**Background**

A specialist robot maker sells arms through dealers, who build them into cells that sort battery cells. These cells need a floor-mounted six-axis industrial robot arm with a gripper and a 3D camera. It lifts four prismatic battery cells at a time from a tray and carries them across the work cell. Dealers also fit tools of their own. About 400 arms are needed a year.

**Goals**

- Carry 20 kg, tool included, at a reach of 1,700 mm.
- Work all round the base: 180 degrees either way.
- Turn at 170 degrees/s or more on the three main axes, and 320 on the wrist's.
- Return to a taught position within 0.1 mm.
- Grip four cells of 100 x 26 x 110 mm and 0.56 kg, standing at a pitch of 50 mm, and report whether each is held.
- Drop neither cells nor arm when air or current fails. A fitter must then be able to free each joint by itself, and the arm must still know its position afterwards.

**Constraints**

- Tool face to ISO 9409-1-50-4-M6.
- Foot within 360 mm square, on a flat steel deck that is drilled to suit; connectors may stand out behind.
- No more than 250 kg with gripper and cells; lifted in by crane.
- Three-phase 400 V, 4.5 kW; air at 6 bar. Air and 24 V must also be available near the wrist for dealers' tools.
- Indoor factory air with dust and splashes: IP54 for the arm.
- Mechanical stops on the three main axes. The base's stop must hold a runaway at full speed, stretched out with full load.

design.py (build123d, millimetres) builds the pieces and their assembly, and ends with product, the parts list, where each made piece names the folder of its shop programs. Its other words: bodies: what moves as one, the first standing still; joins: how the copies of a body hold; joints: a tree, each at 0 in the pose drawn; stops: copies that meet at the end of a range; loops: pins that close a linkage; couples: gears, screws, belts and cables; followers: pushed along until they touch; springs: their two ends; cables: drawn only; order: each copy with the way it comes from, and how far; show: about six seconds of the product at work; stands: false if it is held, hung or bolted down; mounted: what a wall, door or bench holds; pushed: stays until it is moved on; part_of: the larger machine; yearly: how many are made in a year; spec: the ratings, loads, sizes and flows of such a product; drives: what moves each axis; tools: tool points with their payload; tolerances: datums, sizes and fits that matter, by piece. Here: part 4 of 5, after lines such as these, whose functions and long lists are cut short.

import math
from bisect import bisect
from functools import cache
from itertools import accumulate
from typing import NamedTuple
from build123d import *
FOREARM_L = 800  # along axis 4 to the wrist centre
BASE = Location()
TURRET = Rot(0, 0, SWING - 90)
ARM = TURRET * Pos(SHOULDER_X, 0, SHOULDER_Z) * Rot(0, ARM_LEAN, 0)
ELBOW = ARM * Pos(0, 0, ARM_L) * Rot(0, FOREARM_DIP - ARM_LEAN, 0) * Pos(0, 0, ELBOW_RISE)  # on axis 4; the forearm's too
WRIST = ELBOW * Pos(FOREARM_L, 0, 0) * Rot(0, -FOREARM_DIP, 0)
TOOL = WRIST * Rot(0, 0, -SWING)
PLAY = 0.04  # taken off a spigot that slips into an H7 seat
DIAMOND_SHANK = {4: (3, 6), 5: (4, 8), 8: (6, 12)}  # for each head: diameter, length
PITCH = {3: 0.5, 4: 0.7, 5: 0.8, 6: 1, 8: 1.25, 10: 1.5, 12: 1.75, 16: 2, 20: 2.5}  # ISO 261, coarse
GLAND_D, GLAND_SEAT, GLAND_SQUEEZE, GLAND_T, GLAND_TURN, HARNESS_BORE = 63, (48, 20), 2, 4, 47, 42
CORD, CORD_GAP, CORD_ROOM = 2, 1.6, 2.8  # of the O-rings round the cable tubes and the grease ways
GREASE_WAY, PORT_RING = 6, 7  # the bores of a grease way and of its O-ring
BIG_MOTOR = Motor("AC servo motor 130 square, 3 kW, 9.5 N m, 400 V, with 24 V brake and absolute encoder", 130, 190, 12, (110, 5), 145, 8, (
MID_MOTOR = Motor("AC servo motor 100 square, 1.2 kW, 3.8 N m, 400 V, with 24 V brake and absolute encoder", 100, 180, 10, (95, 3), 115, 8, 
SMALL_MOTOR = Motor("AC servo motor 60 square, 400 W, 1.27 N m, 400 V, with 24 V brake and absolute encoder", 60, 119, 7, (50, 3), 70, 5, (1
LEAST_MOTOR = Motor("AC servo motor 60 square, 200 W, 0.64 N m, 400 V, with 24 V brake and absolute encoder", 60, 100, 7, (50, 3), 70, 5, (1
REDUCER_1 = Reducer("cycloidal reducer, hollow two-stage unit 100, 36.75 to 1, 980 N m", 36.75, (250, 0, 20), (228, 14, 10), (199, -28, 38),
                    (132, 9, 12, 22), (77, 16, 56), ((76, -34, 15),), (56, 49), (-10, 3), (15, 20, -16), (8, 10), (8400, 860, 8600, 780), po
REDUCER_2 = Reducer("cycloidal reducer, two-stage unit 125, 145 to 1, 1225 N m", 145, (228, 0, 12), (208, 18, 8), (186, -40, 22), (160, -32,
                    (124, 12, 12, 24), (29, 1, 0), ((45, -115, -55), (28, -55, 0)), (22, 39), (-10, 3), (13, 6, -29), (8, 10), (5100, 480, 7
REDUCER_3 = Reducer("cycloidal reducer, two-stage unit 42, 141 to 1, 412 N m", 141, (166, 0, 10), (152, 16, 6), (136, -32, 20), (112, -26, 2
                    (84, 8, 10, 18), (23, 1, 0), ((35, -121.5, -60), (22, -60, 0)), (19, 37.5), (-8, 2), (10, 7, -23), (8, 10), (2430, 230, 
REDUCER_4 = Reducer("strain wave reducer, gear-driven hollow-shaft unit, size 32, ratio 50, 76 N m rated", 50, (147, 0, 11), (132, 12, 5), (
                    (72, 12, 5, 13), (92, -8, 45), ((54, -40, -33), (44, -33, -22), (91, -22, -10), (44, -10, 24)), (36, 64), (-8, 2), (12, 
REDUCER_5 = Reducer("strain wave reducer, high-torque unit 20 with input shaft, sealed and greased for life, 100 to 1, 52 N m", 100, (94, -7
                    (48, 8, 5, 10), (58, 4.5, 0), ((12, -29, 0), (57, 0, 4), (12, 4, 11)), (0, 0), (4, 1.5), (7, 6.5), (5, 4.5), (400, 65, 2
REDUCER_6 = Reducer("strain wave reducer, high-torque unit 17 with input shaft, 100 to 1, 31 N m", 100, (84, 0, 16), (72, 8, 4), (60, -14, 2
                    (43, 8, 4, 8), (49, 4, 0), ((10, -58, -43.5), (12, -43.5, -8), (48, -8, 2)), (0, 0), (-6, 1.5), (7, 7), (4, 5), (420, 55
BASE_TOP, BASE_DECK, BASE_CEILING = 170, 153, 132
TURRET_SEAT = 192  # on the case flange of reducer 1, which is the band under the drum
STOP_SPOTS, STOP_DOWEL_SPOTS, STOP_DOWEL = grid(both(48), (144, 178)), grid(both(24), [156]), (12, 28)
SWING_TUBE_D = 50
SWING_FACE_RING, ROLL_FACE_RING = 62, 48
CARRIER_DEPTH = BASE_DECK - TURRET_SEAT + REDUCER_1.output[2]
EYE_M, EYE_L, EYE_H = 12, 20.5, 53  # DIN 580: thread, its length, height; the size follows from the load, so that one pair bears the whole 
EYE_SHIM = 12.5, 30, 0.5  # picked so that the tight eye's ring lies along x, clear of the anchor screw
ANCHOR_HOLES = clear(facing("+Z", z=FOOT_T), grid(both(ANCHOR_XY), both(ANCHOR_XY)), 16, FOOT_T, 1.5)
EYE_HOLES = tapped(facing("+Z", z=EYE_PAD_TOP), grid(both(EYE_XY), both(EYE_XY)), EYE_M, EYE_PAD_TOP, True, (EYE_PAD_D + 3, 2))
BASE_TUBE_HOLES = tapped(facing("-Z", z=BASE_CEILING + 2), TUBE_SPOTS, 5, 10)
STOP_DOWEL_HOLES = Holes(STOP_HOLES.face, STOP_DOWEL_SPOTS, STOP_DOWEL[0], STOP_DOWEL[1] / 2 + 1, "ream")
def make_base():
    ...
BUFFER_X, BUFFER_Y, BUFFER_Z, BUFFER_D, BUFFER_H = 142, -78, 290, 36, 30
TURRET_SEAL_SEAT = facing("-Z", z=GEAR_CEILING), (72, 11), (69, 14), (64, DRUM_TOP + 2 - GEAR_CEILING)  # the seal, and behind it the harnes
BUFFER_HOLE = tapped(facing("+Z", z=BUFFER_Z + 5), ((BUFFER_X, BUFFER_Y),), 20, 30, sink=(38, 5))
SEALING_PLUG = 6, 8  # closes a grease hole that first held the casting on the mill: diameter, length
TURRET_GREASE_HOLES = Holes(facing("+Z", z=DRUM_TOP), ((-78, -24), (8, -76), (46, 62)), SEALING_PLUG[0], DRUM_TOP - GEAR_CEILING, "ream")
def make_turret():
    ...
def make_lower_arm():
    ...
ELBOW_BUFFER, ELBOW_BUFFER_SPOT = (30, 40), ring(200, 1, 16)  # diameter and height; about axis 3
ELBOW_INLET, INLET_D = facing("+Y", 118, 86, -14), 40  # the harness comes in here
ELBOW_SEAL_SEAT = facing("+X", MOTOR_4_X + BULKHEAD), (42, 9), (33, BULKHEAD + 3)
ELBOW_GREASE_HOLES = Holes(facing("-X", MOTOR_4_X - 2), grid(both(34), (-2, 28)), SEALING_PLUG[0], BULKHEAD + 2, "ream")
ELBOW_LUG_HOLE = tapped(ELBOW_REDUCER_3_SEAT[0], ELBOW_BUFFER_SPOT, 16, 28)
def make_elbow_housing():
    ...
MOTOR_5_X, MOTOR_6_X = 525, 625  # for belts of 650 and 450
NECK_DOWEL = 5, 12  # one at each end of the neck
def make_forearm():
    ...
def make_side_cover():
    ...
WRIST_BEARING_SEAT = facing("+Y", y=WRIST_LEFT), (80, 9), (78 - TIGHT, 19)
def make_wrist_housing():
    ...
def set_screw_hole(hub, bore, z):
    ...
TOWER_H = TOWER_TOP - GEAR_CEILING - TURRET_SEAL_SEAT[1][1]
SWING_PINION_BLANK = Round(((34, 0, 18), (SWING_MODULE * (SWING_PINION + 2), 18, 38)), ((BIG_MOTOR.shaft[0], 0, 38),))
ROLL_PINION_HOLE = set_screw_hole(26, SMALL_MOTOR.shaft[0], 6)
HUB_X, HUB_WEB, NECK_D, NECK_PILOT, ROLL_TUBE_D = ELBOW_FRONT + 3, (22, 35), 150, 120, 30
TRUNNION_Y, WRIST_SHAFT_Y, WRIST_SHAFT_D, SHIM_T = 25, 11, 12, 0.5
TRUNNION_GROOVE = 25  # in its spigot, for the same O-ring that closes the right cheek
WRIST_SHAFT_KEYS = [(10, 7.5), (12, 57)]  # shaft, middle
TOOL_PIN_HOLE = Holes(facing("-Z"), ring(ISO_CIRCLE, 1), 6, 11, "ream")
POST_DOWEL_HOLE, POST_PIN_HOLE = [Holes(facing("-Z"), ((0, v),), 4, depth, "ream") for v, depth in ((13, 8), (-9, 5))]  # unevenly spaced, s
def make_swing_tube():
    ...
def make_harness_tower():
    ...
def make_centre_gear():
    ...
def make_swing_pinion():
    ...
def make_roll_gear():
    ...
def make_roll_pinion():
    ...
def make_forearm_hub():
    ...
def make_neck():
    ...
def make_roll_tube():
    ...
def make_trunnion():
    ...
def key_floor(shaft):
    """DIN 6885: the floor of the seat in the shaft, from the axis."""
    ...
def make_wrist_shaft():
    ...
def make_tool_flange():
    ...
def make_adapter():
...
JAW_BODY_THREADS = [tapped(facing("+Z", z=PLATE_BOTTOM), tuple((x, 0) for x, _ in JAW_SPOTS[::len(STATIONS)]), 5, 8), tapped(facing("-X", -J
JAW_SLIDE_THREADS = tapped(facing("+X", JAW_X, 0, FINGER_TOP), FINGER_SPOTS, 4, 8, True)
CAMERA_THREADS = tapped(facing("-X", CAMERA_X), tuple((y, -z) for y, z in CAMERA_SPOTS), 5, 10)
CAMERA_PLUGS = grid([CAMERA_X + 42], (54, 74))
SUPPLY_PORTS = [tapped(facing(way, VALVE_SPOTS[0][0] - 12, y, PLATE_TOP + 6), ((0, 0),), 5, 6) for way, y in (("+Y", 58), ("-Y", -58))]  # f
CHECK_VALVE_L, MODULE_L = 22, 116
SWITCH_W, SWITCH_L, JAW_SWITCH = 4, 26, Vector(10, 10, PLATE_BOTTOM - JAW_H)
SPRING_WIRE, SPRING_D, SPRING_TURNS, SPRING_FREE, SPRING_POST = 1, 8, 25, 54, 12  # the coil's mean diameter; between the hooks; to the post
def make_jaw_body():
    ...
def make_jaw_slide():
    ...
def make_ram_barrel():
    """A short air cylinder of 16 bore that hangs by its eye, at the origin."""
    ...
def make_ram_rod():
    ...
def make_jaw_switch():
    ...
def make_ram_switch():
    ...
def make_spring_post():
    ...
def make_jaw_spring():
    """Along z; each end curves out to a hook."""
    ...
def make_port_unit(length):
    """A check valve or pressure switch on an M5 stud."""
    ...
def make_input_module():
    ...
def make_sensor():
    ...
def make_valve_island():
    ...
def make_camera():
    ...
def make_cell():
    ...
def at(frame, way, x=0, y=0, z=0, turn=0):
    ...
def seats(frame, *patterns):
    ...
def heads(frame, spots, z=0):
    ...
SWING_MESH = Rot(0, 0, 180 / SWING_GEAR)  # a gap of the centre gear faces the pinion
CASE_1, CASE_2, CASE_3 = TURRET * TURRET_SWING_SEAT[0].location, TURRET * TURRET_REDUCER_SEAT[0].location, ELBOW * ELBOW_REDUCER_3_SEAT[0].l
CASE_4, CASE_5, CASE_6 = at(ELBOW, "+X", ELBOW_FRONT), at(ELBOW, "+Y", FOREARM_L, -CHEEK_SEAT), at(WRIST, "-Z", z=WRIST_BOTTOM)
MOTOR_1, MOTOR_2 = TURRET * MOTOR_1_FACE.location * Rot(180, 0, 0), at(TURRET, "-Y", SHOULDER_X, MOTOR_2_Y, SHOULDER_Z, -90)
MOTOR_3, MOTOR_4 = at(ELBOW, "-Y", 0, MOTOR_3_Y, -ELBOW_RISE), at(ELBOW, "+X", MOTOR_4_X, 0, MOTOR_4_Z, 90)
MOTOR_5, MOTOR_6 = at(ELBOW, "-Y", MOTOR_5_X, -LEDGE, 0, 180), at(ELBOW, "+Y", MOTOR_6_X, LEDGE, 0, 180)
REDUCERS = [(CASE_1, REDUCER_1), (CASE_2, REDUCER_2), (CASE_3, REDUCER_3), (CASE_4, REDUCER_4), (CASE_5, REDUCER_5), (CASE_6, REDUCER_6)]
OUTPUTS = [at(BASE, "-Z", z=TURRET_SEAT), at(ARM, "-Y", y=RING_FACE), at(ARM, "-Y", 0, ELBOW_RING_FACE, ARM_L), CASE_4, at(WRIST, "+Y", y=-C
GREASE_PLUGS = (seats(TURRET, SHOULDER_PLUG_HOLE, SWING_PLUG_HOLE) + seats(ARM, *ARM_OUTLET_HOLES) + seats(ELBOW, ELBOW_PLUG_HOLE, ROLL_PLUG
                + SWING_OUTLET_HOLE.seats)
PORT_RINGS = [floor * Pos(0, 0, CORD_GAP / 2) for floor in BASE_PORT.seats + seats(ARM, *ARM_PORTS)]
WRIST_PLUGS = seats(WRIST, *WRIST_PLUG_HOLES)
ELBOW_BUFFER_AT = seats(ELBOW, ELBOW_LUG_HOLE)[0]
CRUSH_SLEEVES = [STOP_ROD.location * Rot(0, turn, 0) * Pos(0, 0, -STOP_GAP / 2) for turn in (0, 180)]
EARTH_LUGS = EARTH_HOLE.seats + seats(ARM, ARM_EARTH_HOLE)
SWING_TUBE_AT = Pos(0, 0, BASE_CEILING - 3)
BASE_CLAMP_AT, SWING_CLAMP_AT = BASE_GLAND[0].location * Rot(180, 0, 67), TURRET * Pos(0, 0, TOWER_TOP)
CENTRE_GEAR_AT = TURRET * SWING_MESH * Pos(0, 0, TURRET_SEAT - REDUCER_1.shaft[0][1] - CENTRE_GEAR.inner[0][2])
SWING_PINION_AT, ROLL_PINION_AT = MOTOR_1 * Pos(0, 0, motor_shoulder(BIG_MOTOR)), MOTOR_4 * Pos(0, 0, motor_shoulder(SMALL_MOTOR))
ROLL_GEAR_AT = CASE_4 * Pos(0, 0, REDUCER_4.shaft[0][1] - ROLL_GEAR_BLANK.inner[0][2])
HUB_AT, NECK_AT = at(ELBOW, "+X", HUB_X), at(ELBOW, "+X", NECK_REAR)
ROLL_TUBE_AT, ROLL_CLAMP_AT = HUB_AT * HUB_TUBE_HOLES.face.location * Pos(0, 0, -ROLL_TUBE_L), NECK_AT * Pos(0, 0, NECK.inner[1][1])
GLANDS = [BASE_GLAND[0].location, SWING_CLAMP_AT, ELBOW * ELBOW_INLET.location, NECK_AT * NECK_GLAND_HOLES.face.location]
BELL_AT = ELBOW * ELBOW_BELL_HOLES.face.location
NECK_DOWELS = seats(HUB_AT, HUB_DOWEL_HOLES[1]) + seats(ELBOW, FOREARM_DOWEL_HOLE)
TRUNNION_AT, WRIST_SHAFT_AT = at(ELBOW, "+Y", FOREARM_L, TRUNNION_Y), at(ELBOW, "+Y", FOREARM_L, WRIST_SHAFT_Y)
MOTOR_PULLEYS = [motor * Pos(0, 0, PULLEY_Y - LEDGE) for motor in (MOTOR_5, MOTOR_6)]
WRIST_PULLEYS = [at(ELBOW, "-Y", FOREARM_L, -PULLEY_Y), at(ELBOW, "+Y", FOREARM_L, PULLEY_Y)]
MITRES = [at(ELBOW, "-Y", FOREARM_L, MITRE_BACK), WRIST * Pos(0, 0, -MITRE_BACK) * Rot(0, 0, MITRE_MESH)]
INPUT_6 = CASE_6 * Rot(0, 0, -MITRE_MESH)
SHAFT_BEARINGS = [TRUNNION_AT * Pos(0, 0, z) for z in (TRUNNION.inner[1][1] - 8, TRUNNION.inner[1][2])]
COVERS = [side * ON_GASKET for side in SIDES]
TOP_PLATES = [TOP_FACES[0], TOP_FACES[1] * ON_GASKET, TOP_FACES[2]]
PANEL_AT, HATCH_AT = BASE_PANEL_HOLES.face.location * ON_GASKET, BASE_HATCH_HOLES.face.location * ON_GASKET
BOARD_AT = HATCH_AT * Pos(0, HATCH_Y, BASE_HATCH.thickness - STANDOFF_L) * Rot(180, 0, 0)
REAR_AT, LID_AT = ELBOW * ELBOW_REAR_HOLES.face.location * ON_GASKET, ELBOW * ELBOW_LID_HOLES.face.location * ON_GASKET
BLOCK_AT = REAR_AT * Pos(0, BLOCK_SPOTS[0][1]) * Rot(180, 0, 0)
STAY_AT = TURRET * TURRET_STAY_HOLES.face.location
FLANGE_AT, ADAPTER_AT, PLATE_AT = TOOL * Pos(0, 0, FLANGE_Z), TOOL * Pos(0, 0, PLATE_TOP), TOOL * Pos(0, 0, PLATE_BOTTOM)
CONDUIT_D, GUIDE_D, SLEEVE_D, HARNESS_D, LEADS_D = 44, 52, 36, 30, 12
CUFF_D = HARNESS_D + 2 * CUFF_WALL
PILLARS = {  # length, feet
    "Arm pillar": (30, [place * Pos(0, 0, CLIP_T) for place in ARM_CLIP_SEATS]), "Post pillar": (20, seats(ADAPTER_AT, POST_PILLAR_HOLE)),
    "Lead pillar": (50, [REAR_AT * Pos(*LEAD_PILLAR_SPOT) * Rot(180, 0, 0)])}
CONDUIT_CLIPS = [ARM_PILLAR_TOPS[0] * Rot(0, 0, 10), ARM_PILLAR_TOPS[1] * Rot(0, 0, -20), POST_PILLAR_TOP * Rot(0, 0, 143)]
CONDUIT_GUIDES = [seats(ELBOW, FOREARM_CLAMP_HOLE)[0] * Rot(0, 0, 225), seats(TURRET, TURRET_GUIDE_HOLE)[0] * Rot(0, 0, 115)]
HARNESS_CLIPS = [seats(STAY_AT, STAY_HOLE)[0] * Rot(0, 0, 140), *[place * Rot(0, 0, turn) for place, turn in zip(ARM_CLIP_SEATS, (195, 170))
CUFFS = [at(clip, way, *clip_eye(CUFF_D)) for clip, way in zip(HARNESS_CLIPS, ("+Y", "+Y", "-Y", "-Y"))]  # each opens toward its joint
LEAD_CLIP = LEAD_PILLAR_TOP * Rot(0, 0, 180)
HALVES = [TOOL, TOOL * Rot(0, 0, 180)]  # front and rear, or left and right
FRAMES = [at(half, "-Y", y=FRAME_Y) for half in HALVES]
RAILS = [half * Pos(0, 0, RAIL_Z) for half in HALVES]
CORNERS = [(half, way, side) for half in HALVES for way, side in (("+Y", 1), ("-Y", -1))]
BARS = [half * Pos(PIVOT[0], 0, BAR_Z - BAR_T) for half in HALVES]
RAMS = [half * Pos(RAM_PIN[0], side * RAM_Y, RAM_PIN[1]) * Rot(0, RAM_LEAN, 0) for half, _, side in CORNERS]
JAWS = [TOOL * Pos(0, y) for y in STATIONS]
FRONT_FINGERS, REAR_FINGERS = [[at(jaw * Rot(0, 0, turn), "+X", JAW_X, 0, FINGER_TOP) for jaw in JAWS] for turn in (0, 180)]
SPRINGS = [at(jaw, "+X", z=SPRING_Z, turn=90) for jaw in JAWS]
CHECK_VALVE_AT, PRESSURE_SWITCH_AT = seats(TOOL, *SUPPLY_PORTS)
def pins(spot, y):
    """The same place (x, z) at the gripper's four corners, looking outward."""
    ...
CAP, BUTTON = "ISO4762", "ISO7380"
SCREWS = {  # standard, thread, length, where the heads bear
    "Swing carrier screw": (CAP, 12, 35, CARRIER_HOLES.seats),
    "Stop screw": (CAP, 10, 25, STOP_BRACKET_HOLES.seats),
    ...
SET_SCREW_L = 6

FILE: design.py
SET_SCREWS = [at(hub, "+Y", 0, bore / 2 + SET_SCREW_L, z) for hub, bore, z in (
    (ROLL_PINION_AT, SMALL_MOTOR.shaft[0], ROLL_PINION_HOLE.face.origin.Z), *[(pulley, SMALL_MOTOR.shaft[0], PULLEY_HUB_L / 2) for pulley in MOTOR_PULLEYS],
    *[(pulley, WRIST_SHAFT_D, PULLEY_HUB_L / 2) for pulley in WRIST_PULLEYS], *[(mitre, MITRE_BORE, MITRE_HOLE.face.origin.Z) for mitre in MITRES],
    *[(sleeve, STOP_ROD_D - PLAY, CRUSH_FOOT / 2) for sleeve in CRUSH_SLEEVES])]
MOTOR_SEALS = {"Swing motor seal": (MOTOR_1, BIG_MOTOR), "Shoulder seal": (MOTOR_2, BIG_MOTOR), "Elbow seal": (MOTOR_3, MID_MOTOR), "Roll motor seal": (MOTOR_4, SMALL_MOTOR)}  # these four stand in grease
LIP_SEALS = {"Swing seal": (SWING_TUBE_D, 72, 8), "Roll seal": (ROLL_TUBE_D, 42, 7), "Wrist seal": (60, 80, 8), "Shaft seal": (WRIST_SHAFT_D, 24, 7),
             **{name: size.seal for name, (_, size) in MOTOR_SEALS.items()}}
TUBE_RINGS = {  # bore, middle
    "Swing face O-ring": (SWING_FACE_RING, Pos(0, 0, BASE_DECK - CARRIER_DEPTH - CORD_GAP / 2)), "Swing tube O-ring": (SWING_TUBE_D, BASE_TUBE_HOLES.face.location * Pos(0, 0, -CORD_ROOM / 2)),
    "Roll face O-ring": (ROLL_FACE_RING, HUB_AT * Pos(0, 0, HUB_WEB[0] + CORD_GAP / 2)), "Roll tube O-ring": (ROLL_TUBE_D, HUB_AT * Pos(0, 0, HUB_WEB[1] - CORD_ROOM / 2))}


def tube_ring(name):
    bore, place = TUBE_RINGS[name]
    return place * make_o_ring(bore, CORD)


def under(cover):
    """Where the gasket lies that this cover squeezes."""
    return cover * Pos(0, 0, -(GASKET_GAP + GASKET_T) / 2)


def screws(name):
    *size, places = SCREWS[name]
    return [place * make_screw(*size) for place in places]


def each(places, piece):
    return [place * piece for place in places]


def seal_in(frame, bores, step, name):
    """A lip seal pressed to the floor of a seat, open to the grease."""
    face, *steps = bores
    inward = name in ("Swing seal", "Roll seal")  # these are pressed in from the grease's side
    floor = frame * face.location * Pos(0, 0, -steps[step][1])
    return (floor if inward else floor * Pos(0, 0, LIP_SEALS[name][2]) * Rot(180, 0, 0)) * make_lip_seal(*LIP_SEALS[name])


def motor_seal(name):
    frame, size = MOTOR_SEALS[name]
    return frame * Pos(0, 0, size.pilot[1] - size.seal[2]) * make_lip_seal(*size.seal)


def bearings_in(frame, reducer):
    return [frame * Pos(0, 0, z) * make_reducer_bearing(reducer) for z in bearing_rows(reducer)]


def journals_in(frame, reducer):
    return [frame * Pos(0, 0, z) * make_input_bearing() for z in reducer.journals]


def dowel(place, d, length):
    """Half of it stands out of the face."""
    return place * Pos(0, 0, -length / 2) * make_ring(0, d, length)


def key_in(frame, shaft, middle):
    return frame * Pos(key_floor(shaft), 0, middle) * make_key(shaft)


def diamond_pin(frame, hole):
    """With its head in that hole, relieved toward the middle of the face."""
    (u, v), = hole.spots
    return seats(frame, hole)[0] * Rot(0, 0, math.degrees(math.atan2(v, u))) * Rot(180, 0, 0) * make_diamond_pin(hole.d, hole.depth)


def output_dowel(k):
    return diamond_pin(OUTPUTS[k - 1], REDUCERS[k - 1][1].pin_head_hole)


def pillars(name):
    length, feet = PILLARS[name]
    return each(feet, make_pillar(length))


def o_ring_on(frame, reducer):
    return frame * Pos(0, 0, reducer.groove[0]) * make_o_ring(o_ring_bore(reducer), reducer.groove[1])


if __name__ == "__main__":
    assembly = Compound(children=[
        BASE * make_base(),  # Base-1
        *each(EYE_HOLES.seats, make_ring(*EYE_SHIM)),  # Eye shim
        *each([place * Pos(0, 0, EYE_SHIM[2]) for place in EYE_HOLES.seats], make_eye_bolt()),  # Eye bolt
        *each(ANCHOR_HOLES.seats, make_ring(*ANCHOR_WASHER)),  # Anchor washer
        *each([place * Pos(0, 0, ANCHOR_WASHER[2]) for place in ANCHOR_HOLES.seats], make_anchor_screw()),  # Anchor screw
        BASE * make_stop_bracket(),  # Stop bracket-1
        *[dowel(place, *STOP_DOWEL) for place in STOP_DOWEL_HOLES.seats],  # Stop dowel
        *screws("Stop screw"),  # Stop screw
        STOP_ROD.location * make_stop_rod(),  # Stop rod-1
        *each(CRUSH_SLEEVES, make_crush_sleeve()),  # Crush sleeve
        BASE * make_stop_dog(),  # Stop dog-1
        *each(PORT_RINGS, make_o_ring(PORT_RING, CORD)),  # Port O-ring
        *each(GLANDS, make_gland_ring()),  # Gland ring
        *screws("Gland screw"),  # Gland screw
        *each(EARTH_LUGS, make_earth_lug()),  # Earth lug
        *screws("Earth screw"),  # Earth screw
        *screws("Swing carrier screw"),  # Swing carrier screw
        tube_ring("Swing face O-ring"),  # Swing face O-ring-1
        tube_ring("Swing tube O-ring"),  # Swing tube O-ring-1
        SWING_TUBE_AT * make_swing_tube(),  # Swing tube-1
        *screws("Swing tube screw"),  # Swing tube screw
        BASE_CLAMP_AT * make_harness_clamp(*HARNESS_CLAMPS["Base"]),  # Base harness clamp-1
        under(PANEL_AT) * make_flat(PANEL_GASKET),  # Panel gasket-1
        PANEL_AT * make_flat(CONNECTOR_PANEL),  # Connector panel-1
        *screws("Panel screw"),  # Panel screw
        PANEL_AT * Pos(*SOCKET_SPOTS[0], PANEL_T) * make_base_socket(),  # Signal socket-1
        PANEL_AT * Pos(*SOCKET_SPOTS[1], PANEL_T) * make_base_socket(),  # Power socket-1
        *screws("Socket screw"),  # Socket screw
        *each(seats(PANEL_AT, CONNECTOR_PANEL.drilled[1]) + seats(TOP_PLATES[1], SERVICE_AIR), make_air_fitting()),  # Air fitting
        *each(seats(PANEL_AT, CONNECTOR_PANEL.drilled[2]) + seats(TOP_PLATES[1], SERVICE_SOCKET), make_round_socket()),  # Round socket
        under(HATCH_AT) * make_flat(HATCH_GASKET),  # Hatch gasket-1
        HATCH_AT * make_flat(BASE_HATCH),  # Base hatch-1
        *each(heads(HATCH_AT, HATCH_BUTTONS, BASE_HATCH.thickness), make_button_cap()),  # Button cap
        HATCH_AT * BASE_HATCH.top.location * make_flat(BUTTON_GUARD),  # Button guard-1
        *screws("Hatch screw"),  # Hatch screw
        *each(heads(BOARD_AT, BOARD_SPOTS, -STANDOFF_L), make_ring(3, 4.2, STANDOFF_L)),  # Standoff
        BOARD_AT * make_flat(BOARD),  # Brake board-1
        *screws("Board screw"),  # Board screw

        TURRET * make_turret(),  # Turret-1
        CASE_1 * make_reducer_case(REDUCER_1),  # Swing reducer case-1
        *bearings_in(CASE_1, REDUCER_1),  # Swing reducer bearing
        OUTPUTS[0] * make_reducer_output(REDUCER_1),  # Swing reducer output-1
        output_dowel(1),  # Swing dowel-1
        at(TURRET * SWING_MESH, "-Z", z=TURRET_SEAT) * make_reducer_input(REDUCER_1),  # Swing reducer input-1
        o_ring_on(CASE_1, REDUCER_1),  # Swing O-ring-1
        *screws("Swing case screw"),  # Swing case screw
        seal_in(TURRET, TURRET_SEAL_SEAT, 0, "Swing seal"),  # Swing seal-1
        CENTRE_GEAR_AT * make_centre_gear(),  # Centre gear-1
        *screws("Centre gear screw"),  # Centre gear screw
        SWING_PINION_AT * make_swing_pinion(),  # Swing pinion-1
        SWING_PINION_AT * Pos(0, 0, SWING_PINION_BLANK.outer[1][2]) * make_ring(9, 28, 3),  # Pinion washer-1
        *screws("Pinion screw"),  # Pinion screw
        *each((MOTOR_1, MOTOR_2), make_motor_stator(BIG_MOTOR)),  # Stator 3 kW
        *each((MOTOR_1, MOTOR_2), make_motor_rotor(BIG_MOTOR)),  # Rotor 3 kW
        *each((MOTOR_1, MOTOR_2), make_motor_brake(BIG_MOTOR)),  # Brake 3 kW
        *each((MOTOR_1, MOTOR_2), make_motor_encoder(BIG_MOTOR)),  # Encoder 3 kW
        *screws("Swing motor screw"),  # Swing motor screw
        *screws("Shoulder motor screw"),  # Shoulder motor screw
        CASE_2 * make_reducer_case(REDUCER_2),  # Shoulder reducer case-1
        *bearings_in(CASE_2, REDUCER_2),  # Shoulder reducer bearing
        OUTPUTS[1] * make_reducer_output(REDUCER_2),  # Shoulder reducer output-1
        output_dowel(2),  # Shoulder dowel-1
        CASE_2 * Rot(0, 0, -90) * make_reducer_input(REDUCER_2),  # Shoulder reducer input-1
        o_ring_on(CASE_2, REDUCER_2),  # Shoulder O-ring-1
        *screws("Shoulder ring screw"),  # Shoulder ring screw
        *screws("Draw screw"),  # Draw screw
        motor_seal("Swing motor seal"),  # Swing motor seal-1
        motor_seal("Shoulder seal"),  # Shoulder seal-1
        *screws("Blanking screw"),  # Blanking screw
        *each(GREASE_PLUGS, make_plug(10)),  # Grease plug
        *each(seats(TURRET, TURRET_GREASE_HOLES) + seats(ELBOW, ELBOW_GREASE_HOLES), Pos(0, 0, -3) * make_sealing_plug()),  # Sealing plug
        seats(TURRET, BUFFER_HOLE)[0] * make_buffer(BUFFER_D, BUFFER_H, BUFFER_HOLE.d, 22),  # Buffer-1
        SWING_CLAMP_AT * Pos(0, 0, -TOWER_H) * make_harness_tower(),  # Harness tower-1
        SWING_CLAMP_AT * make_harness_clamp(*HARNESS_CLAMPS["Swing"]),  # Swing harness clamp-1
        STAY_AT * make_harness_stay(),  # Harness stay-1
        *screws("Stay screw"),  # Stay screw
        *each(HARNESS_CLIPS, make_clip(CUFF_D)),  # Harness clip
        *each(CUFFS, make_cuff(HARNESS_D)),  # Harness cuff
        *screws("Harness clip screw"),  # Harness clip screw
        *each([HARNESS_CLIPS[0] * Pos(0, 0, -STAY_T) * Rot(180, 0, 0), REAR_AT * Pos(*LEAD_PILLAR_SPOT, REAR_COVER.thickness)], make_lock_nut()),  # Harness clip nut

        ARM * make_lower_arm(),  # Lower arm-1
        *screws("Shoulder hub screw"),  # Shoulder hub screw
        *screws("Elbow hub screw"),  # Elbow hub screw
        *each(CONDUIT_CLIPS, make_clip(CONDUIT_D)),  # Conduit clip
        *pillars("Arm pillar"),  # Arm pillar
        *screws("Arm clip screw"),  # Arm clip screw

        ELBOW * make_elbow_housing(),  # Elbow housing-1
        CASE_3 * make_reducer_case(REDUCER_3),  # Elbow reducer case-1
        *bearings_in(CASE_3, REDUCER_3),  # Elbow reducer bearing
        OUTPUTS[2] * make_reducer_output(REDUCER_3),  # Elbow reducer output-1
        output_dowel(3),  # Elbow dowel-1
        CASE_3 * make_reducer_input(REDUCER_3),  # Elbow reducer input-1
        o_ring_on(CASE_3, REDUCER_3),  # Elbow O-ring-1
        *screws("Elbow ring screw"),  # Elbow ring screw
        motor_seal("Elbow seal"),  # Elbow seal-1
        motor_seal("Roll motor seal"),  # Roll motor seal-1
        MOTOR_3 * make_motor_stator(MID_MOTOR),  # Stator 1200 W-1
        MOTOR_3 * make_motor_rotor(MID_MOTOR),  # Rotor 1200 W-1
        MOTOR_3 * make_motor_brake(MID_MOTOR),  # Brake 1200 W-1
        MOTOR_3 * make_motor_encoder(MID_MOTOR),  # Encoder 1200 W-1
        *screws("Elbow motor screw"),  # Elbow motor screw
        *each((MOTOR_4, MOTOR_5), make_motor_stator(SMALL_MOTOR)),  # Stator 400 W
        *each((MOTOR_4, MOTOR_5), make_motor_rotor(SMALL_MOTOR)),  # Rotor 400 W
        *each((MOTOR_4, MOTOR_5), make_motor_brake(SMALL_MOTOR)),  # Brake 400 W
        *each((MOTOR_4, MOTOR_5), make_motor_encoder(SMALL_MOTOR)),  # Encoder 400 W
        *screws("Roll motor screw"),  # Roll motor screw
        ROLL_PINION_AT * make_roll_pinion(),  # Roll pinion-1
        *each(SET_SCREWS, make_set_screw(4, SET_SCREW_L)),  # Set screw
        ROLL_GEAR_AT * make_roll_gear(),  # Roll gear-1
        *screws("Roll gear screw"),  # Roll gear screw
        CASE_4 * make_reducer_case(REDUCER_4),  # Roll reducer case-1
        *bearings_in(CASE_4, REDUCER_4),  # Roll reducer bearing
        OUTPUTS[3] * make_reducer_output(REDUCER_4),  # Roll reducer output-1
        output_dowel(4),  # Roll dowel-1
        CASE_4 * make_reducer_input(REDUCER_4),  # Roll reducer input-1
        o_ring_on(CASE_4, REDUCER_4),  # Roll O-ring-1
        *screws("Roll case screw"),  # Roll case screw
        seal_in(ELBOW, ELBOW_SEAL_SEAT, 0, "Roll seal"),  # Roll seal-1

        under(REAR_AT) * make_flat(REAR_GASKET),  # Rear gasket-1
        REAR_AT * make_flat(REAR_COVER),  # Rear cover-1
        *screws("Rear cover screw"),  # Rear cover screw
        BLOCK_AT * make_connector_block(),  # Connector block-1
        *screws("Block screw"),  # Block screw
        under(LID_AT) * make_flat(LID_GASKET),  # Lid gasket-1
        LID_AT * make_flat(ELBOW_LID),  # Elbow lid-1
        *screws("Lid screw"),  # Lid screw
        ELBOW * ELBOW_INLET.location * make_harness_clamp(*HARNESS_CLAMPS["Elbow"]),  # Elbow harness clamp-1
        ELBOW_BUFFER_AT * make_buffer(*ELBOW_BUFFER, ELBOW_LUG_HOLE.d, 24),  # Elbow buffer-1
        *pillars("Lead pillar"),  # Lead pillar
        LEAD_CLIP * make_clip(LEADS_D),  # Lead clip-1
        *screws("Lead clip screw"),  # Lead clip screw
        BELL_AT * make_bell_mouth(),  # Bell mouth-1
        *screws("Bell screw"),  # Bell screw
        *screws("Sleeve clip screw"),  # Sleeve clip screw

        HUB_AT * make_forearm_hub(),  # Forearm hub-1
        *screws("Hub screw"),  # Hub screw
        tube_ring("Roll face O-ring"),  # Roll face O-ring-1
        tube_ring("Roll tube O-ring"),  # Roll tube O-ring-1
        ROLL_TUBE_AT * make_roll_tube(),  # Roll tube-1
        *screws("Roll tube screw"),  # Roll tube screw
        ROLL_CLAMP_AT * make_harness_clamp(*HARNESS_CLAMPS["Roll"]),  # Roll harness clamp-1
        NECK_AT * make_neck(),  # Neck-1
        *[dowel(place, *NECK_DOWEL) for place in NECK_DOWELS],  # Neck dowel
        *screws("Neck ring screw"),  # Neck ring screw
        ELBOW * make_forearm(),  # Forearm-1
        *screws("Forearm screw"),  # Forearm screw
        *each(CONDUIT_GUIDES, make_clip(GUIDE_D)),  # Conduit guide
        *screws("Guide screw"),  # Guide screw
        MOTOR_6 * make_motor_stator(LEAST_MOTOR),  # Stator 200 W-1
        MOTOR_6 * make_motor_rotor(LEAST_MOTOR),  # Rotor 200 W-1
        MOTOR_6 * make_motor_brake(LEAST_MOTOR),  # Brake 200 W-1
        MOTOR_6 * make_motor_encoder(LEAST_MOTOR),  # Encoder 200 W-1
        *each((MOTOR_5, MOTOR_6), make_flat(MOTOR_PLATE)),  # Motor plate
        *screws("Bend motor screw"),  # Bend motor screw
        *screws("Twist motor screw"),  # Twist motor screw
        *screws("Bend plate screw"),  # Bend plate screw
        *screws("Twist plate screw"),  # Twist plate screw
        *each(MOTOR_PULLEYS, make_pulley(SMALL_MOTOR.shaft[0])),  # Motor pulley
        *each(WRIST_PULLEYS, make_pulley(WRIST_SHAFT_D)),  # Wrist pulley
        at(ELBOW, "-Y", MOTOR_5_X, -BELT_Y) * make_belt(FOREARM_L - MOTOR_5_X),  # Bend belt-1
        at(ELBOW, "+Y", MOTOR_6_X, BELT_Y) * make_belt(FOREARM_L - MOTOR_6_X),  # Twist belt-1
        CASE_5 * make_reducer_case(REDUCER_5),  # Bend reducer case-1
        *bearings_in(CASE_5, REDUCER_5),  # Bend reducer bearing
        OUTPUTS[4] * make_reducer_output(REDUCER_5),  # Bend reducer output-1
        output_dowel(5),  # Bend dowel-1
        *journals_in(CASE_5, REDUCER_5),  # Bend reducer input bearing
        CASE_5 * make_reducer_input(REDUCER_5),  # Bend reducer input-1
        o_ring_on(CASE_5, REDUCER_5),  # Bend O-ring-1
        *screws("Bend case screw"),  # Bend case screw
        TRUNNION_AT * make_trunnion(),  # Trunnion-1
        TRUNNION_AT * Pos(0, 0, TRUNNION_GROOVE) * make_o_ring(o_ring_bore(REDUCER_5), REDUCER_5.groove[1]),  # Bend O-ring-2
        *screws("Trunnion screw"),  # Trunnion screw
        WRIST_SHAFT_AT * make_wrist_shaft(),  # Wrist shaft-1
        *each(SHAFT_BEARINGS, make_ring(12, 17.1, 8)),  # Shaft bearing inner ring
        *each(SHAFT_BEARINGS, make_ring(17.7, 28, 8)),  # Shaft bearing outer ring
        SHAFT_BEARINGS[1] * Pos(0, 0, -2) * Rot(180, 0, 0) * make_lip_seal(*LIP_SEALS["Shaft seal"]),  # Shaft seal-1
        SHAFT_BEARINGS[1] * Pos(0, 0, 8) * make_ring(12.1, 17, 2.5),  # Spacer ring-1
        *[key_in(WRIST_SHAFT_AT, *WRIST_SHAFT_KEYS[0]), key_in(INPUT_6, *input_key(REDUCER_6))],  # Mitre key
        *[key_in(WRIST_SHAFT_AT, *WRIST_SHAFT_KEYS[1]), key_in(CASE_5, *input_key(REDUCER_5))],  # Pulley key
        *each(MITRES, make_mitre_gear()),  # Mitre gear
        *each(MITRES, Pos(0, 0, -SHIM_T) * make_ring(10.1, 16, SHIM_T)),  # Mitre shim
        *each(map(under, COVERS), make_cover_gasket()),  # Cover gasket
        *each(COVERS, make_side_cover()),  # Side cover
        *screws("Right cover screw"),  # Right cover screw
        *screws("Left cover screw"),  # Left cover screw
        *screws("Crown screw"),  # Crown screw
        *each(TOP_PLATES[::2], make_flat(TOP_PAD)),  # Top pad
        under(TOP_PLATES[1]) * make_flat(SERVICE_GASKET),  # Service gasket-1
        TOP_PLATES[1] * make_flat(SERVICE_PLATE),  # Service plate-1
        *screws("Top plate screw"),  # Top plate screw

        WRIST * make_wrist_housing(),  # Wrist housing-1
        *screws("Wrist screw"),  # Wrist screw
        TRUNNION_AT * make_wrist_bearing_ring(inner=True),  # Wrist bearing inner ring-1
        TRUNNION_AT * make_wrist_bearing_ring(inner=False),  # Wrist bearing outer ring-1
        seal_in(WRIST, WRIST_BEARING_SEAT, 0, "Wrist seal"),  # Wrist seal-1
        *each(WRIST_PLUGS, make_plug(8)),  # Wrist plug
        CASE_6 * make_reducer_case(REDUCER_6),  # Twist reducer case-1
        *bearings_in(CASE_6, REDUCER_6),  # Twist reducer bearing
        OUTPUTS[5] * make_reducer_output(REDUCER_6),  # Twist reducer output-1
        output_dowel(6),  # Twist dowel-1
        *journals_in(CASE_6, REDUCER_6),  # Twist reducer input bearing
        INPUT_6 * make_reducer_input(REDUCER_6),  # Twist reducer input-1
        o_ring_on(CASE_6, REDUCER_6),  # Twist O-ring-1
        *screws("Twist case screw"),  # Twist case screw
        FLANGE_AT * make_tool_flange(),  # Tool flange-1
        *screws("Flange screw"),  # Flange screw

        FLANGE_AT * Pos(*TOOL_PIN_HOLE.spots[0], -6) * make_ring(0, 6, 12),  # Flange dowel-1
        ADAPTER_AT * make_adapter(),  # Adapter-1
        *screws("Adapter screw"),  # Adapter screw
        *pillars("Post pillar"),  # Post pillar
        *screws("Post clip screw"),  # Post clip screw
        dowel(seats(ADAPTER_AT, POST_DOWEL_HOLE)[0], 4, 14),  # Post dowel-1
        diamond_pin(ADAPTER_AT, POST_PIN_HOLE),  # Post diamond pin-1
        PLATE_AT * make_flat(GRIPPER_PLATE),  # Gripper plate-1
        *screws("Post screw"),  # Post screw
        *each(JAWS, make_jaw_body()),  # Jaw cylinder
        *each(JAWS, make_jaw_slide()),  # Jaw slide
        *screws("Jaw screw"),  # Jaw screw
        *each(FRONT_FINGERS + REAR_FINGERS, make_flat(FINGER)),  # Finger
        *each([finger * Pos(0, 0, -PAD_T) for finger in FRONT_FINGERS + REAR_FINGERS], make_flat(FINGER_PAD)),  # Finger pad
        *screws("Front finger screw"),  # Front finger screw
        *screws("Rear finger screw"),  # Rear finger screw
        *each([finger * Pos(*SENSOR_SPOT, FINGER.thickness) for finger in FRONT_FINGERS], make_sensor()),  # Part sensor
        TOOL * make_valve_island(),  # Valve island-1
        *screws("Valve screw"),  # Valve screw
        CHECK_VALVE_AT * make_port_unit(CHECK_VALVE_L),  # Check valve-1
        PRESSURE_SWITCH_AT * make_port_unit(SWITCH_L),  # Pressure switch-1
        TOOL * make_input_module(),  # Input module-1
        *each([jaw * Pos(JAW_SWITCH) for jaw in JAWS], make_jaw_switch()),  # Jaw switch
        *each([ram * Rot(0, 0, 90 - 90 * side) for ram, (_, _, side) in zip(RAMS, CORNERS)], make_ram_switch()),  # Catch switch
        *each([at(finger, "-Z", *SPRING_SPOT) for finger in FRONT_FINGERS + REAR_FINGERS], make_spring_post()),  # Spring post
        *each(SPRINGS, make_jaw_spring()),  # Jaw spring
        *each(HALVES, make_hood_half()),  # Hood half
        *screws("Hood screw"),  # Hood screw
        TOOL * make_hood_grommet(),  # Hood grommet-1
        TOOL * make_camera_bracket(),  # Camera bracket-1
        *screws("Bracket screw"),  # Bracket screw
        TOOL * make_camera(),  # Camera-1
        *each(heads(TOOL, CAMERA_PLUGS, CAMERA_TOP + 7), make_ring(12, 15, 12)),  # Camera plug nut
        *screws("Camera screw"),  # Camera screw
        *each(FRAMES, make_flat(SIDE_FRAME)),  # Side frame
        *screws("Frame screw"),  # Frame screw
        *each(RAILS, make_flat(TOP_RAIL)),  # Top rail
        *screws("Rail screw"),  # Rail screw
        *each([at(half, "-Y", PIVOT[0], side * ARM_Y + SWING_ARM.thickness / 2, PIVOT[1]) for half, _, side in CORNERS], make_flat(SWING_ARM)),  # Swing arm
        *each(BARS, make_flat(CATCH_BAR)),  # Catch bar
        *screws("Bar screw"),  # Bar screw
        *each(RAMS, make_ram_barrel()),  # Catch cylinder
        *each(RAMS, make_ram_rod()),  # Catch rod
        *each(pins(PIVOT, FRAME_Y + PIVOT_L - PIVOT_WASHER[2]), make_ring(*PIVOT_WASHER)),  # Pivot washer
        *each(pins(PIVOT, FRAME_Y), make_shoulder_screw(PIVOT_L)),  # Pivot screw
        *each(pins(CRANK_PIN, ARM_Y + SWING_ARM.thickness / 2), make_shoulder_screw(CRANK_L)),  # Crank screw
        *each(pins(RAM_PIN, FRAME_Y), make_ring(*RAM_SPACER)),  # Cylinder spacer
        *each(pins(RAM_PIN, FRAME_Y), make_shoulder_screw(RAM_PIN_L)),  # Cylinder screw
        *each([jaw * Pos(0, 0, CELL_BOTTOM) for jaw in JAWS], make_cell()),  # Cell
    ])


# ---------------------------------------------------------------- the product
def n(name, *numbers):
    """Copies by name: the given numbers, or all of a screw pattern, or the first."""
    return [f"{name}-{k}" for k in numbers or range(1, len(SCREWS[name][3]) + 1 if name in SCREWS else 2)]


def all_of(*names):
    return [copy for name in names for copy in n(name)]


def point(frame, *xyz):
    return [round(v, 4) for v in (frame * Pos(*xyz or (0, 0, 0))).position]


def toward(frame, *xyz):
    return [round(v, 6) for v in ((frame * Pos(*xyz)).position - frame.position).normalized()]


def made(name, material, finish):
    return {name: {"folder": name.lower().replace(" ", "_"), "material": material, "finish": finish}}


def bought(name, sold_as, material, finish, grams=None, threads=(), **more):
    return {name: {"bought": sold_as, "material": material, "finish": finish, **({"grams": round(grams, 1)} if grams else {}), **({"threads": threads} if threads else {}), **more}}


def female(*patterns):
    return [{"male": False, "d": holes.d, "pitch": holes.pitch, "from": point(place), "to": point(place, 0, 0, -holes.depth)} for holes in patterns for place in holes.seats]


def male(d, length, pitch=0):
    return [{"male": True, "d": d, "pitch": pitch or PITCH[d], "from": [0, 0, 0], "to": [0, 0, -length]}]


GREY, BLACK, WHITE = "#a0a6b4 paint", "#1d1e20 paint", "#ececec paint"
PLATED = [f"{name} screw" for name in ("Shoulder ring", "Elbow ring", "Neck ring", "Right cover", "Left cover", "Twist case", "Rail", "Frame", "Bar")]
AXES = ["Swing", "Shoulder", "Elbow", "Roll", "Bend", "Twist"]
MOTOR_SIZES = {"3 kW": BIG_MOTOR, "1200 W": MID_MOTOR, "400 W": SMALL_MOTOR, "200 W": LEAST_MOTOR}
MOTOR_COPIES = ["3 kW-1", "3 kW-2", "1200 W-1", "400 W-1", "400 W-2", "200 W-1"]
pieces = {}

for entry in [
    made("Base", "cast iron", BLACK), made("Turret", "ductile iron", GREY), made("Lower arm", "ductile iron", GREY),
    *[made(name, "aluminium A356", GREY) for name in ("Elbow housing", "Forearm", "Side cover", "Wrist housing")],
    *[made(name, "aluminium 6061-T6", GREY) for name in ("Forearm hub", "Neck")],
    *[made(name, "alloy steel 42CrMo4", "bright steel") for name in ("Centre gear", "Swing pinion", "Roll gear", "Roll pinion")],
    *[made(name, "steel C45", "blackened steel") for name in ("Swing tube", "Roll tube", "Trunnion", "Wrist shaft", "Tool flange")],
    made("Connector panel", "mild steel S235", BLACK), made("Base hatch", "steel DC01", BLACK), made("Button guard", "aluminium 5052-H32", BLACK),
    *[made(name, "structural steel S355", "blackened steel") for name in ("Stop bracket", "Stop dog")], made("Crush sleeve", "mild steel S235", "blackened steel"),
    made("Gland ring", "mild steel S235", "zinc steel"), made("Bell mouth", "PA12", "white plastic"), made("Harness tower", "aluminium 6061-T6", "aluminium"),
    made("Motor plate", "mild steel S235", "zinc steel"), made("Harness stay", "mild steel S235", "zinc steel"), made("Camera bracket", "steel DC01", "zinc steel"),
    *[made(name, "aluminium 5052-H32", GREY) for name in ("Rear cover", "Elbow lid")], made("Hood half", "aluminium 5052-H32", WHITE),
    *[made(name, "aluminium 6061-T6", "aluminium") for name in ("Top pad", "Service plate", "Gripper plate", "Side frame", "Top rail", "Swing arm", "Finger")], made("Adapter", "aluminium 6061-T6", WHITE),
    made("Catch bar", "phenolic laminate", "#e3cfa8 plastic"), made("Brake board", "FR4", "green"),
    *[made(name, "rubber NBR", "black rubber") for name in ("Finger pad", "Cover gasket", "Panel gasket", "Hatch gasket", "Rear gasket", "Lid gasket", "Service gasket")],
    *[{name: {"bought": f"{standard} M{m}x{length}", **({"finish": "zinc steel"} if standard == BUTTON or name in PLATED else {})}} for name, (standard, m, length, _) in SCREWS.items()],
    {"Set screw": {"bought": f"ISO4026 M4x{SET_SCREW_L}"}, "Standoff": {"bought": f"STANDOFF M3x{STANDOFF_L}"}, "Harness clip nut": {"bought": "ISO7040 M6"}, "Pivot washer": {"bought": "NYLON M6"},
     "Flange dowel": {"bought": "ISO2338 6x12"}, "Post dowel": {"bought": "ISO2338 4x14"}, "Neck dowel": {"bought": "ISO2338 {}x{}".format(*NECK_DOWEL)},
     "Stop dowel": {"bought": "ISO2338 {}x{}".format(*STOP_DOWEL)}},
    *[bought(name, "diamond locating pin, hardened and ground, large head {} e7 x {:g}, press-fit shank {} p6 x {}".format(hole.d, hole.depth - DIAMOND_ROOM, *DIAMOND_SHANK[hole.d]), "steel", "bright steel")
      for name, hole in (*[(f"{axis} dowel", reducer.pin_head_hole) for axis, (_, reducer) in zip(AXES, REDUCERS)], ("Post diamond pin", POST_PIN_HOLE))],
    *[bought(f"{part} {size}", motor.name, "steel", finish, share * motor.grams, female(motor_end_thread(motor)) if part == "Rotor" else ()) for size, motor in MOTOR_SIZES.items()
      for part, share, finish in (("Stator", 0.56, "#2b2c2e paint"), ("Rotor", 0.24, "bright steel"), ("Brake", 0.17, "#2b2c2e paint"), ("Encoder", 0.03, "black plastic"))],
    *[bought(f"{axis} reducer {part}", reducer.name, "alloy steel", finish, grams, threads) for axis, (_, reducer) in zip(AXES, REDUCERS) for grams, (part, finish, threads) in zip(reducer.grams, (
        ("case", {"Swing": GREY, "Twist": "blackened steel"}.get(axis, "grey steel"), ()), ("bearing", "bright steel", ()), ("output", "blackened steel", female(output_threads(reducer))),
        ("input", "bright steel", female(INPUT_THREADS[reducer]) if reducer in INPUT_THREADS else ())))],
    *[bought(f"{axis} reducer input bearing", reducer.name, "bearing steel", "bright steel", 11) for axis, (_, reducer) in zip(AXES, REDUCERS) if reducer.journals],
    *[bought(f"{axis} O-ring", f"ORING {int(0.99 * o_ring_bore(reducer))}x{reducer.groove[1]:g}", "rubber NBR", "black rubber") for axis, (_, reducer) in zip(AXES, REDUCERS)],
    *[bought(name, f"ORING {bore}x{CORD}", "rubber NBR", "black rubber") for name, (bore, _) in TUBE_RINGS.items()], bought("Port O-ring", f"ORING {PORT_RING}x{CORD}", "rubber NBR", "black rubber"),
    *[bought(name, "rotary shaft seal {} x {} x {}, type A, FKM".format(*size), "rubber FKM", "brown rubber") for name, size in LIP_SEALS.items()],
    *[bought(f"Wrist bearing {side} ring", "deep groove ball bearing 61812 C3, 60 x 78 x 10", "bearing steel", "bright steel", 52) for side in ("inner", "outer")],
    *[bought(f"Shaft bearing {side} ring", "deep groove ball bearing 6001 2RS C3, 12 x 28 x 8", "bearing steel", "bright steel", grams) for side, grams in (("inner", 7), ("outer", 15))],
    bought("Eye bolt", f"eye bolt DIN580 M{EYE_M}, 340 kg, steel C15E, zinc-plated", "forged steel C15E", "zinc steel", 163, male(EYE_M, EYE_L)),
    bought("Eye shim", "shim washer {} x {}, {} thick or as picked to turn the ring".format(*EYE_SHIM), "steel", "zinc steel"),
    bought("Anchor screw", "anchor screw with socket head, M16 by 45, 8.8", "steel", "blackened steel", 110, male(16, ANCHOR_GRIP), hosted=True), bought("Anchor washer", "washer {} x {} x {}, hardened".format(*ANCHOR_WASHER), "steel", "blackened steel"),
    bought("Earth lug", "crimp ring terminal M5, angled, 2.5 mm2", "copper", "tin"), bought("Button cap", "sealing cap with plunger for a 6 mm tactile switch", "silicone", "black rubber"),
    bought("Pinion washer", "washer DIN 440 M8, 9 x 28 x 3", "steel", "zinc steel"),
    bought("Spacer ring", "support ring DIN 988, 12 x 17 x 2.5", "spring steel", "bright steel"),
    bought("Mitre shim", f"shim DIN 988, 10 x 16, {SHIM_T} thick or as picked to set the mesh", "steel", "bright steel"),
    bought("Mitre key", "parallel key DIN 6885 A 3 x 3 x 10", "steel C45", "bright steel"), bought("Pulley key", "parallel key DIN 6885 A 4 x 4 x 14", "steel C45", "bright steel"),
    bought("Grease plug", "screw plug DIN 908 M10x1 with captive sealing ring", "steel", "zinc steel", 7, male(10, 8, 1)),
    bought("Wrist plug", "screw plug DIN 908 M8x1 with captive sealing ring", "steel", "zinc steel", 4, male(8, 8, 1)),
    bought("Sealing plug", "expanding sealing plug {} x {}".format(*SEALING_PLUG), "steel", "zinc steel"),
    bought("Buffer", f"stop pin {BUFFER_D} x {BUFFER_H}, steel core in a polyurethane sleeve, M20 stud", "steel", "#9a8a45 plastic", 240, male(BUFFER_HOLE.d, 22)),
    bought("Elbow buffer", "stop pin {} x {}, steel core in a polyurethane sleeve, M16 stud".format(*ELBOW_BUFFER), "steel", "#6f727c plastic", 200, male(16, 24)),
    bought("Stop rod", f"hard chromed rod {STOP_ROD_D} f7, quenched and tempered, cut to {STOP_L}", "alloy steel 42CrMo4", "chrome"),
    *[bought(name, f"hexagon spacer M6 x {length}, male and female", "steel", "zinc steel", threads=male(6, PILLAR_STUD) + female(pillar_thread(length))) for name, (length, _) in PILLARS.items()],
    bought("Conduit guide", f"slide ring for a {CONDUIT_D} conduit, bore {GUIDE_D}, steel band with a low-friction coat", "steel", "blackened steel"),
    *[bought(name, f"P-clip DIN 3016, {d} x 15", "steel", finish) for name, d, finish in (("Conduit clip", CONDUIT_D, "blackened steel"), ("Harness clip", CUFF_D, "zinc steel"), ("Lead clip", LEADS_D, "zinc steel"))],
    bought("Harness cuff", f"slit bend relief cuff with a trumpet mouth, for a bundle of {HARNESS_D}", "rubber NBR", "black rubber"),
    *[bought(f"{axis} harness clamp", f"split gland insert for {len(cables)} cables, {GLAND_SEAT[0]} across and {GLAND_SEAT[1] + GLAND_SQUEEZE} long", "rubber NBR", "black rubber")
      for axis, (_, cables, _) in HARNESS_CLAMPS.items()],
    bought("Hood grommet", "oblong grommet for a slot of 28 x 24", "rubber NBR", "black rubber"),
    bought("Air fitting", "bulkhead push-in fitting M10x1 for 6 mm tube", "brass", "brass", 12, male(10, 6, 1)),
    bought("Round socket", "circular panel socket M12, 8 poles, 4 A", "brass", "nickel", 18, male(12, 9, 1)),
    *[bought(f"{name} socket", f"heavy-duty connector, size 6B bulkhead housing, keyed insert {poles}", "aluminium", "grey paint", 140) for name, poles in (("Power", "20 x 16 A and earth, 500 V"), ("Signal", "34 x 10 A, 160 V"))],
    bought("Connector block", "harness connector block, five keyed plug positions, 10 A, 500 V", "PA6", "white plastic", 70, female(BLOCK_THREADS)),
    *[bought(name, f"timing pulley HTD 5M, {PULLEY_TEETH} teeth, 9 mm belt, bore {bore}, keyway", "aluminium 6061", "aluminium", 25, female(set_screw_hole(PULLEY_HUB, bore, PULLEY_HUB_L / 2)))
      for name, bore in (("Motor pulley", SMALL_MOTOR.shaft[0]), ("Wrist pulley", WRIST_SHAFT_D))],
    *[bought(name, f"timing belt round-tooth 5 mm, 9 wide, endless, {2 * (FOREARM_L - x) + PULLEY_TEETH * BELT_PITCH} long", "rubber", "black rubber", flexible=True) for name, x in (("Bend belt", MOTOR_5_X), ("Twist belt", MOTOR_6_X))],
    bought("Mitre gear", "stock spiral mitre bevel gear, module 1.5, 20 teeth, bore 10, keyway, hardened and ground, sold as a left and right pair", "steel C45", "bright steel", 40, female(MITRE_HOLE)),
    *[bought(f"Jaw {part}", "air slide cylinder 16 x 15, 104 N in at 6 bar, ball guide for 18 N m, with a two-point magnetic switch", *more) for part, *more in (
        ("cylinder", "aluminium", "aluminium", 190, female(*JAW_BODY_THREADS)), ("slide", "aluminium", "aluminium", 50, female(JAW_SLIDE_THREADS)), ("switch", "PBT", "black plastic", 3))],
    *[bought(f"Catch {part}", f"short air cylinder 16 x {RAM_STROKE}, 104 N in at 6 bar, with rear eye, rod eye and a two-point magnetic switch on a band clip", "stainless steel", finish, grams)
      for part, finish, grams in (("cylinder", "stainless steel", 60), ("rod", "chrome", 40), ("switch", "stainless steel", 6))],
    *[bought(f"{name} screw", f"shoulder screw 6 x {length}, M5, ISO 7379", "steel", "bright steel", threads=male(*SHOULDER_SCREW[6][:2])) for name, length in (("Pivot", PIVOT_L), ("Crank", CRANK_L), ("Cylinder", RAM_PIN_L))],
    bought("Cylinder spacer", "round spacer, bore {}, outside {}, {} long".format(*RAM_SPACER), "PA6", "white plastic"),
    bought("Part sensor", "diffuse photoelectric sensor, M8 nose, 24 V", "PBT", "black plastic", 8, male(8, 10, 1)),
    bought("Valve island", "valve island, six 5/2 solenoid valves with spring return, 24 V 1 W", "aluminium", "aluminium", 380, female(*SUPPLY_PORTS)),
    bought("Check valve", "non-return valve, M5 stud and push-in fitting for 6 mm tube", "brass", "nickel", 8, male(5, 5)),
    bought("Pressure switch", "miniature pressure switch, M5 stud, 24 V, set to 4.5 bar", "PBT", "black plastic", 10, male(5, 5)),
    bought("Input module", "Ethernet fieldbus module, 24 inputs and a valve island's port, keyed plugs, 24 V", "PBT", "black plastic", 110),
    bought("Spring post", "anchor post with eye, M4 stud", "steel", "zinc steel", 3, male(4, 8)),
    bought("Jaw spring", f"extension spring, wire {SPRING_WIRE}, outside {SPRING_D + SPRING_WIRE}, free length {SPRING_FREE}, 0.8 N/mm", "spring steel", "bright steel", flexible=True),
    *[bought(name, "laser 3D camera, 24 V 25 W, gigabit Ethernet", *more) for name, *more in (
        ("Camera", "aluminium", "#3a3a3f paint", 1300, female(CAMERA_THREADS)), ("Camera plug nut", "brass", "nickel", 6))],
    bought("Cell", "prismatic battery cell dummy 100 x 26 x 110", "aluminium", "#1f3fa8 plastic", 560, prop=True),
]:
    pieces.update(entry)


def motor(k):
    """The fixed parts of a motor, and its rotor."""
    return [f"{part} {MOTOR_COPIES[k - 1]}" for part in ("Stator", "Brake", "Encoder")], [f"Rotor {MOTOR_COPIES[k - 1]}"]


def case(k):
    axis, reducer = AXES[k - 1], REDUCERS[k - 1][1]
    return n(f"{axis} reducer case") + n(f"{axis} reducer bearing", *range(1, len(bearing_rows(reducer)) + 1)) + [f"{axis} reducer input bearing-{j}" for j, z in enumerate(reducer.journals, 1) if z < 0]


def output(k):
    axis, reducer = AXES[k - 1], REDUCERS[k - 1][1]
    return n(f"{axis} reducer output") + [f"{axis} reducer input bearing-{j}" for j, z in enumerate(reducer.journals, 1) if z > 0]


def gland(k):
    return n("Gland ring", k) + n("Gland screw", *range(3 * k - 2, 3 * k + 1))


FOUR, SIX = (1, 2, 3, 4), (1, 2, 3, 4, 5, 6)
bodies = {
    "base": n("Base"),
    "dog": n("Stop dog"),
    "turret": case(1) + case(2) + motor(1)[0] + motor(2)[0] + gland(2) + n("Grease plug", 1, 2) + n("Sealing plug", 1, 2, 3) + n("Conduit guide", 2) + n("Guide screw", 2) + n("Blanking screw", 1) + all_of(
        "Turret", "Swing O-ring", "Shoulder O-ring", "Swing case screw", "Swing seal", "Swing motor screw", "Shoulder motor screw", "Shoulder ring screw", "Swing motor seal", "Shoulder seal", "Buffer",
        "Harness tower", "Swing harness clamp", "Harness stay", "Stay screw", "Harness clip", "Harness cuff", "Harness clip screw", "Harness clip nut"),
    "arm": output(2) + output(3) + n("Conduit clip", 1, 2) + n("Arm pillar", 1, 2) + n("Grease plug", 3, 4) + n("Earth lug", 2) + n("Earth screw", 2)
    + [copy for name in ("Harness clip", "Harness cuff", "Port O-ring") for copy in n(name, 2, 3)] + all_of(
        "Lower arm", "Shoulder dowel", "Elbow dowel", "Shoulder hub screw", "Elbow hub screw", "Arm clip screw"),
    "elbow": case(3) + case(4) + motor(3)[0] + motor(4)[0] + gland(3) + n("Grease plug", 5, 6, 7) + n("Sealing plug", 4, 5, 6, 7) + n("Harness clip", 4) + n("Harness cuff", 4)
    + n("Harness clip nut", 2) + all_of(
        "Elbow housing", "Elbow O-ring", "Roll O-ring", "Elbow ring screw", "Elbow seal", "Elbow motor screw", "Roll motor screw", "Roll case screw", "Roll seal", "Roll motor seal", "Rear cover", "Rear cover screw",
        "Connector block", "Block screw", "Rear gasket", "Lid gasket", "Elbow lid", "Lid screw", "Elbow harness clamp", "Elbow buffer", "Sleeve clip screw", "Lead pillar", "Lead clip", "Lead clip screw",
        "Bell mouth", "Bell screw"),
    "forearm": case(5) + output(4) + motor(5)[0] + motor(6)[0] + gland(4) + n("Air fitting", 3, 4) + n("Round socket", 2) + n("Guide screw", 1) + n("Blanking screw", 2, 3)
    + [copy for name in ("Neck dowel", "Motor plate", "Bend O-ring", "Shaft bearing outer ring", "Cover gasket", "Side cover", "Top pad") for copy in n(name, 1, 2)] + all_of(
        "Roll dowel", "Forearm hub", "Hub screw", "Roll tube", "Roll tube screw", "Roll harness clamp", "Roll face O-ring", "Roll tube O-ring",
        "Neck", "Neck ring screw", "Forearm", "Forearm screw", "Conduit guide", "Bend motor screw", "Twist motor screw",
        "Bend plate screw", "Twist plate screw", "Bend belt", "Twist belt", "Bend case screw", "Trunnion", "Trunnion screw", "Right cover screw", "Left cover screw", "Service gasket", "Service plate",
        "Top plate screw", "Crown screw", "Shaft seal", "Wrist bearing inner ring"),
    "wrist": case(6) + output(5) + n("Wrist plug", 1, 2) + all_of("Wrist housing", "Bend dowel", "Wrist screw", "Wrist bearing outer ring", "Wrist seal", "Twist O-ring", "Twist case screw"),
    "gripper": output(6) + n("Conduit clip", 3) + n("Finger", 5, 6, 7, 8) + n("Finger pad", 5, 6, 7, 8) + n("Spring post", 5, 6, 7, 8)
    + [copy for name in ("Jaw cylinder", "Jaw switch", "Jaw spring", "Pivot washer", "Pivot screw", "Cylinder spacer", "Cylinder screw", "Cell") for copy in n(name, *FOUR)]
    + [copy for name in ("Hood half", "Side frame", "Top rail", "Camera plug nut") for copy in n(name, 1, 2)] + all_of(
        "Twist dowel", "Tool flange", "Flange screw", "Flange dowel", "Adapter", "Adapter screw", "Post dowel", "Post diamond pin", "Post pillar", "Post clip screw", "Gripper plate", "Post screw", "Jaw screw", "Rear finger screw",
        "Valve island", "Valve screw", "Check valve", "Pressure switch", "Input module", "Hood screw", "Hood grommet", "Camera bracket", "Bracket screw", "Camera", "Camera screw", "Frame screw", "Rail screw"),
    "swing rotor": motor(1)[1] + all_of("Swing pinion", "Pinion washer", "Pinion screw"),
    "swing input": all_of("Swing reducer input", "Centre gear", "Centre gear screw"),
    "shoulder input": motor(2)[1] + n("Shoulder reducer input") + n("Draw screw", 1),
    "elbow input": motor(3)[1] + n("Elbow reducer input") + n("Draw screw", 2),
    "roll rotor": motor(4)[1] + n("Roll pinion") + n("Set screw", 1),
    "roll input": all_of("Roll reducer input", "Roll gear", "Roll gear screw"),
    "bend rotor": motor(5)[1] + n("Motor pulley", 1) + n("Set screw", 2),
    "bend input": n("Bend reducer input") + n("Pulley key", 2) + n("Wrist pulley", 1) + n("Set screw", 4),
    "twist rotor": motor(6)[1] + n("Motor pulley", 2) + n("Set screw", 3),
    "wrist shaft": all_of("Wrist shaft", "Spacer ring", "Mitre key", "Pulley key") + n("Shaft bearing inner ring", 1, 2) + n("Wrist pulley", 2) + n("Mitre gear", 1) + n("Mitre shim", 1) + n("Set screw", 5, 6),
    "twist input": n("Twist reducer input") + n("Mitre key", 2) + n("Mitre gear", 2) + n("Mitre shim", 2) + n("Set screw", 7),
    **{f"jaw {k}": n("Jaw slide", k) + n("Finger", k) + n("Finger pad", k) + n("Part sensor", k) + n("Spring post", k) + n("Front finger screw", 2 * k - 1, 2 * k) for k in FOUR},
    **{f"catch {k}": n("Catch bar", k) + n("Swing arm", 2 * k - 1, 2 * k) + n("Crank screw", 2 * k - 1, 2 * k) + n("Bar screw", *range(4 * k - 3, 4 * k + 1)) for k in (1, 2)},
    **{f"barrel {k}": n("Catch cylinder", k) + n("Catch switch", k) for k in FOUR},
    **{f"rod {k}": n("Catch rod", k) for k in FOUR},
}
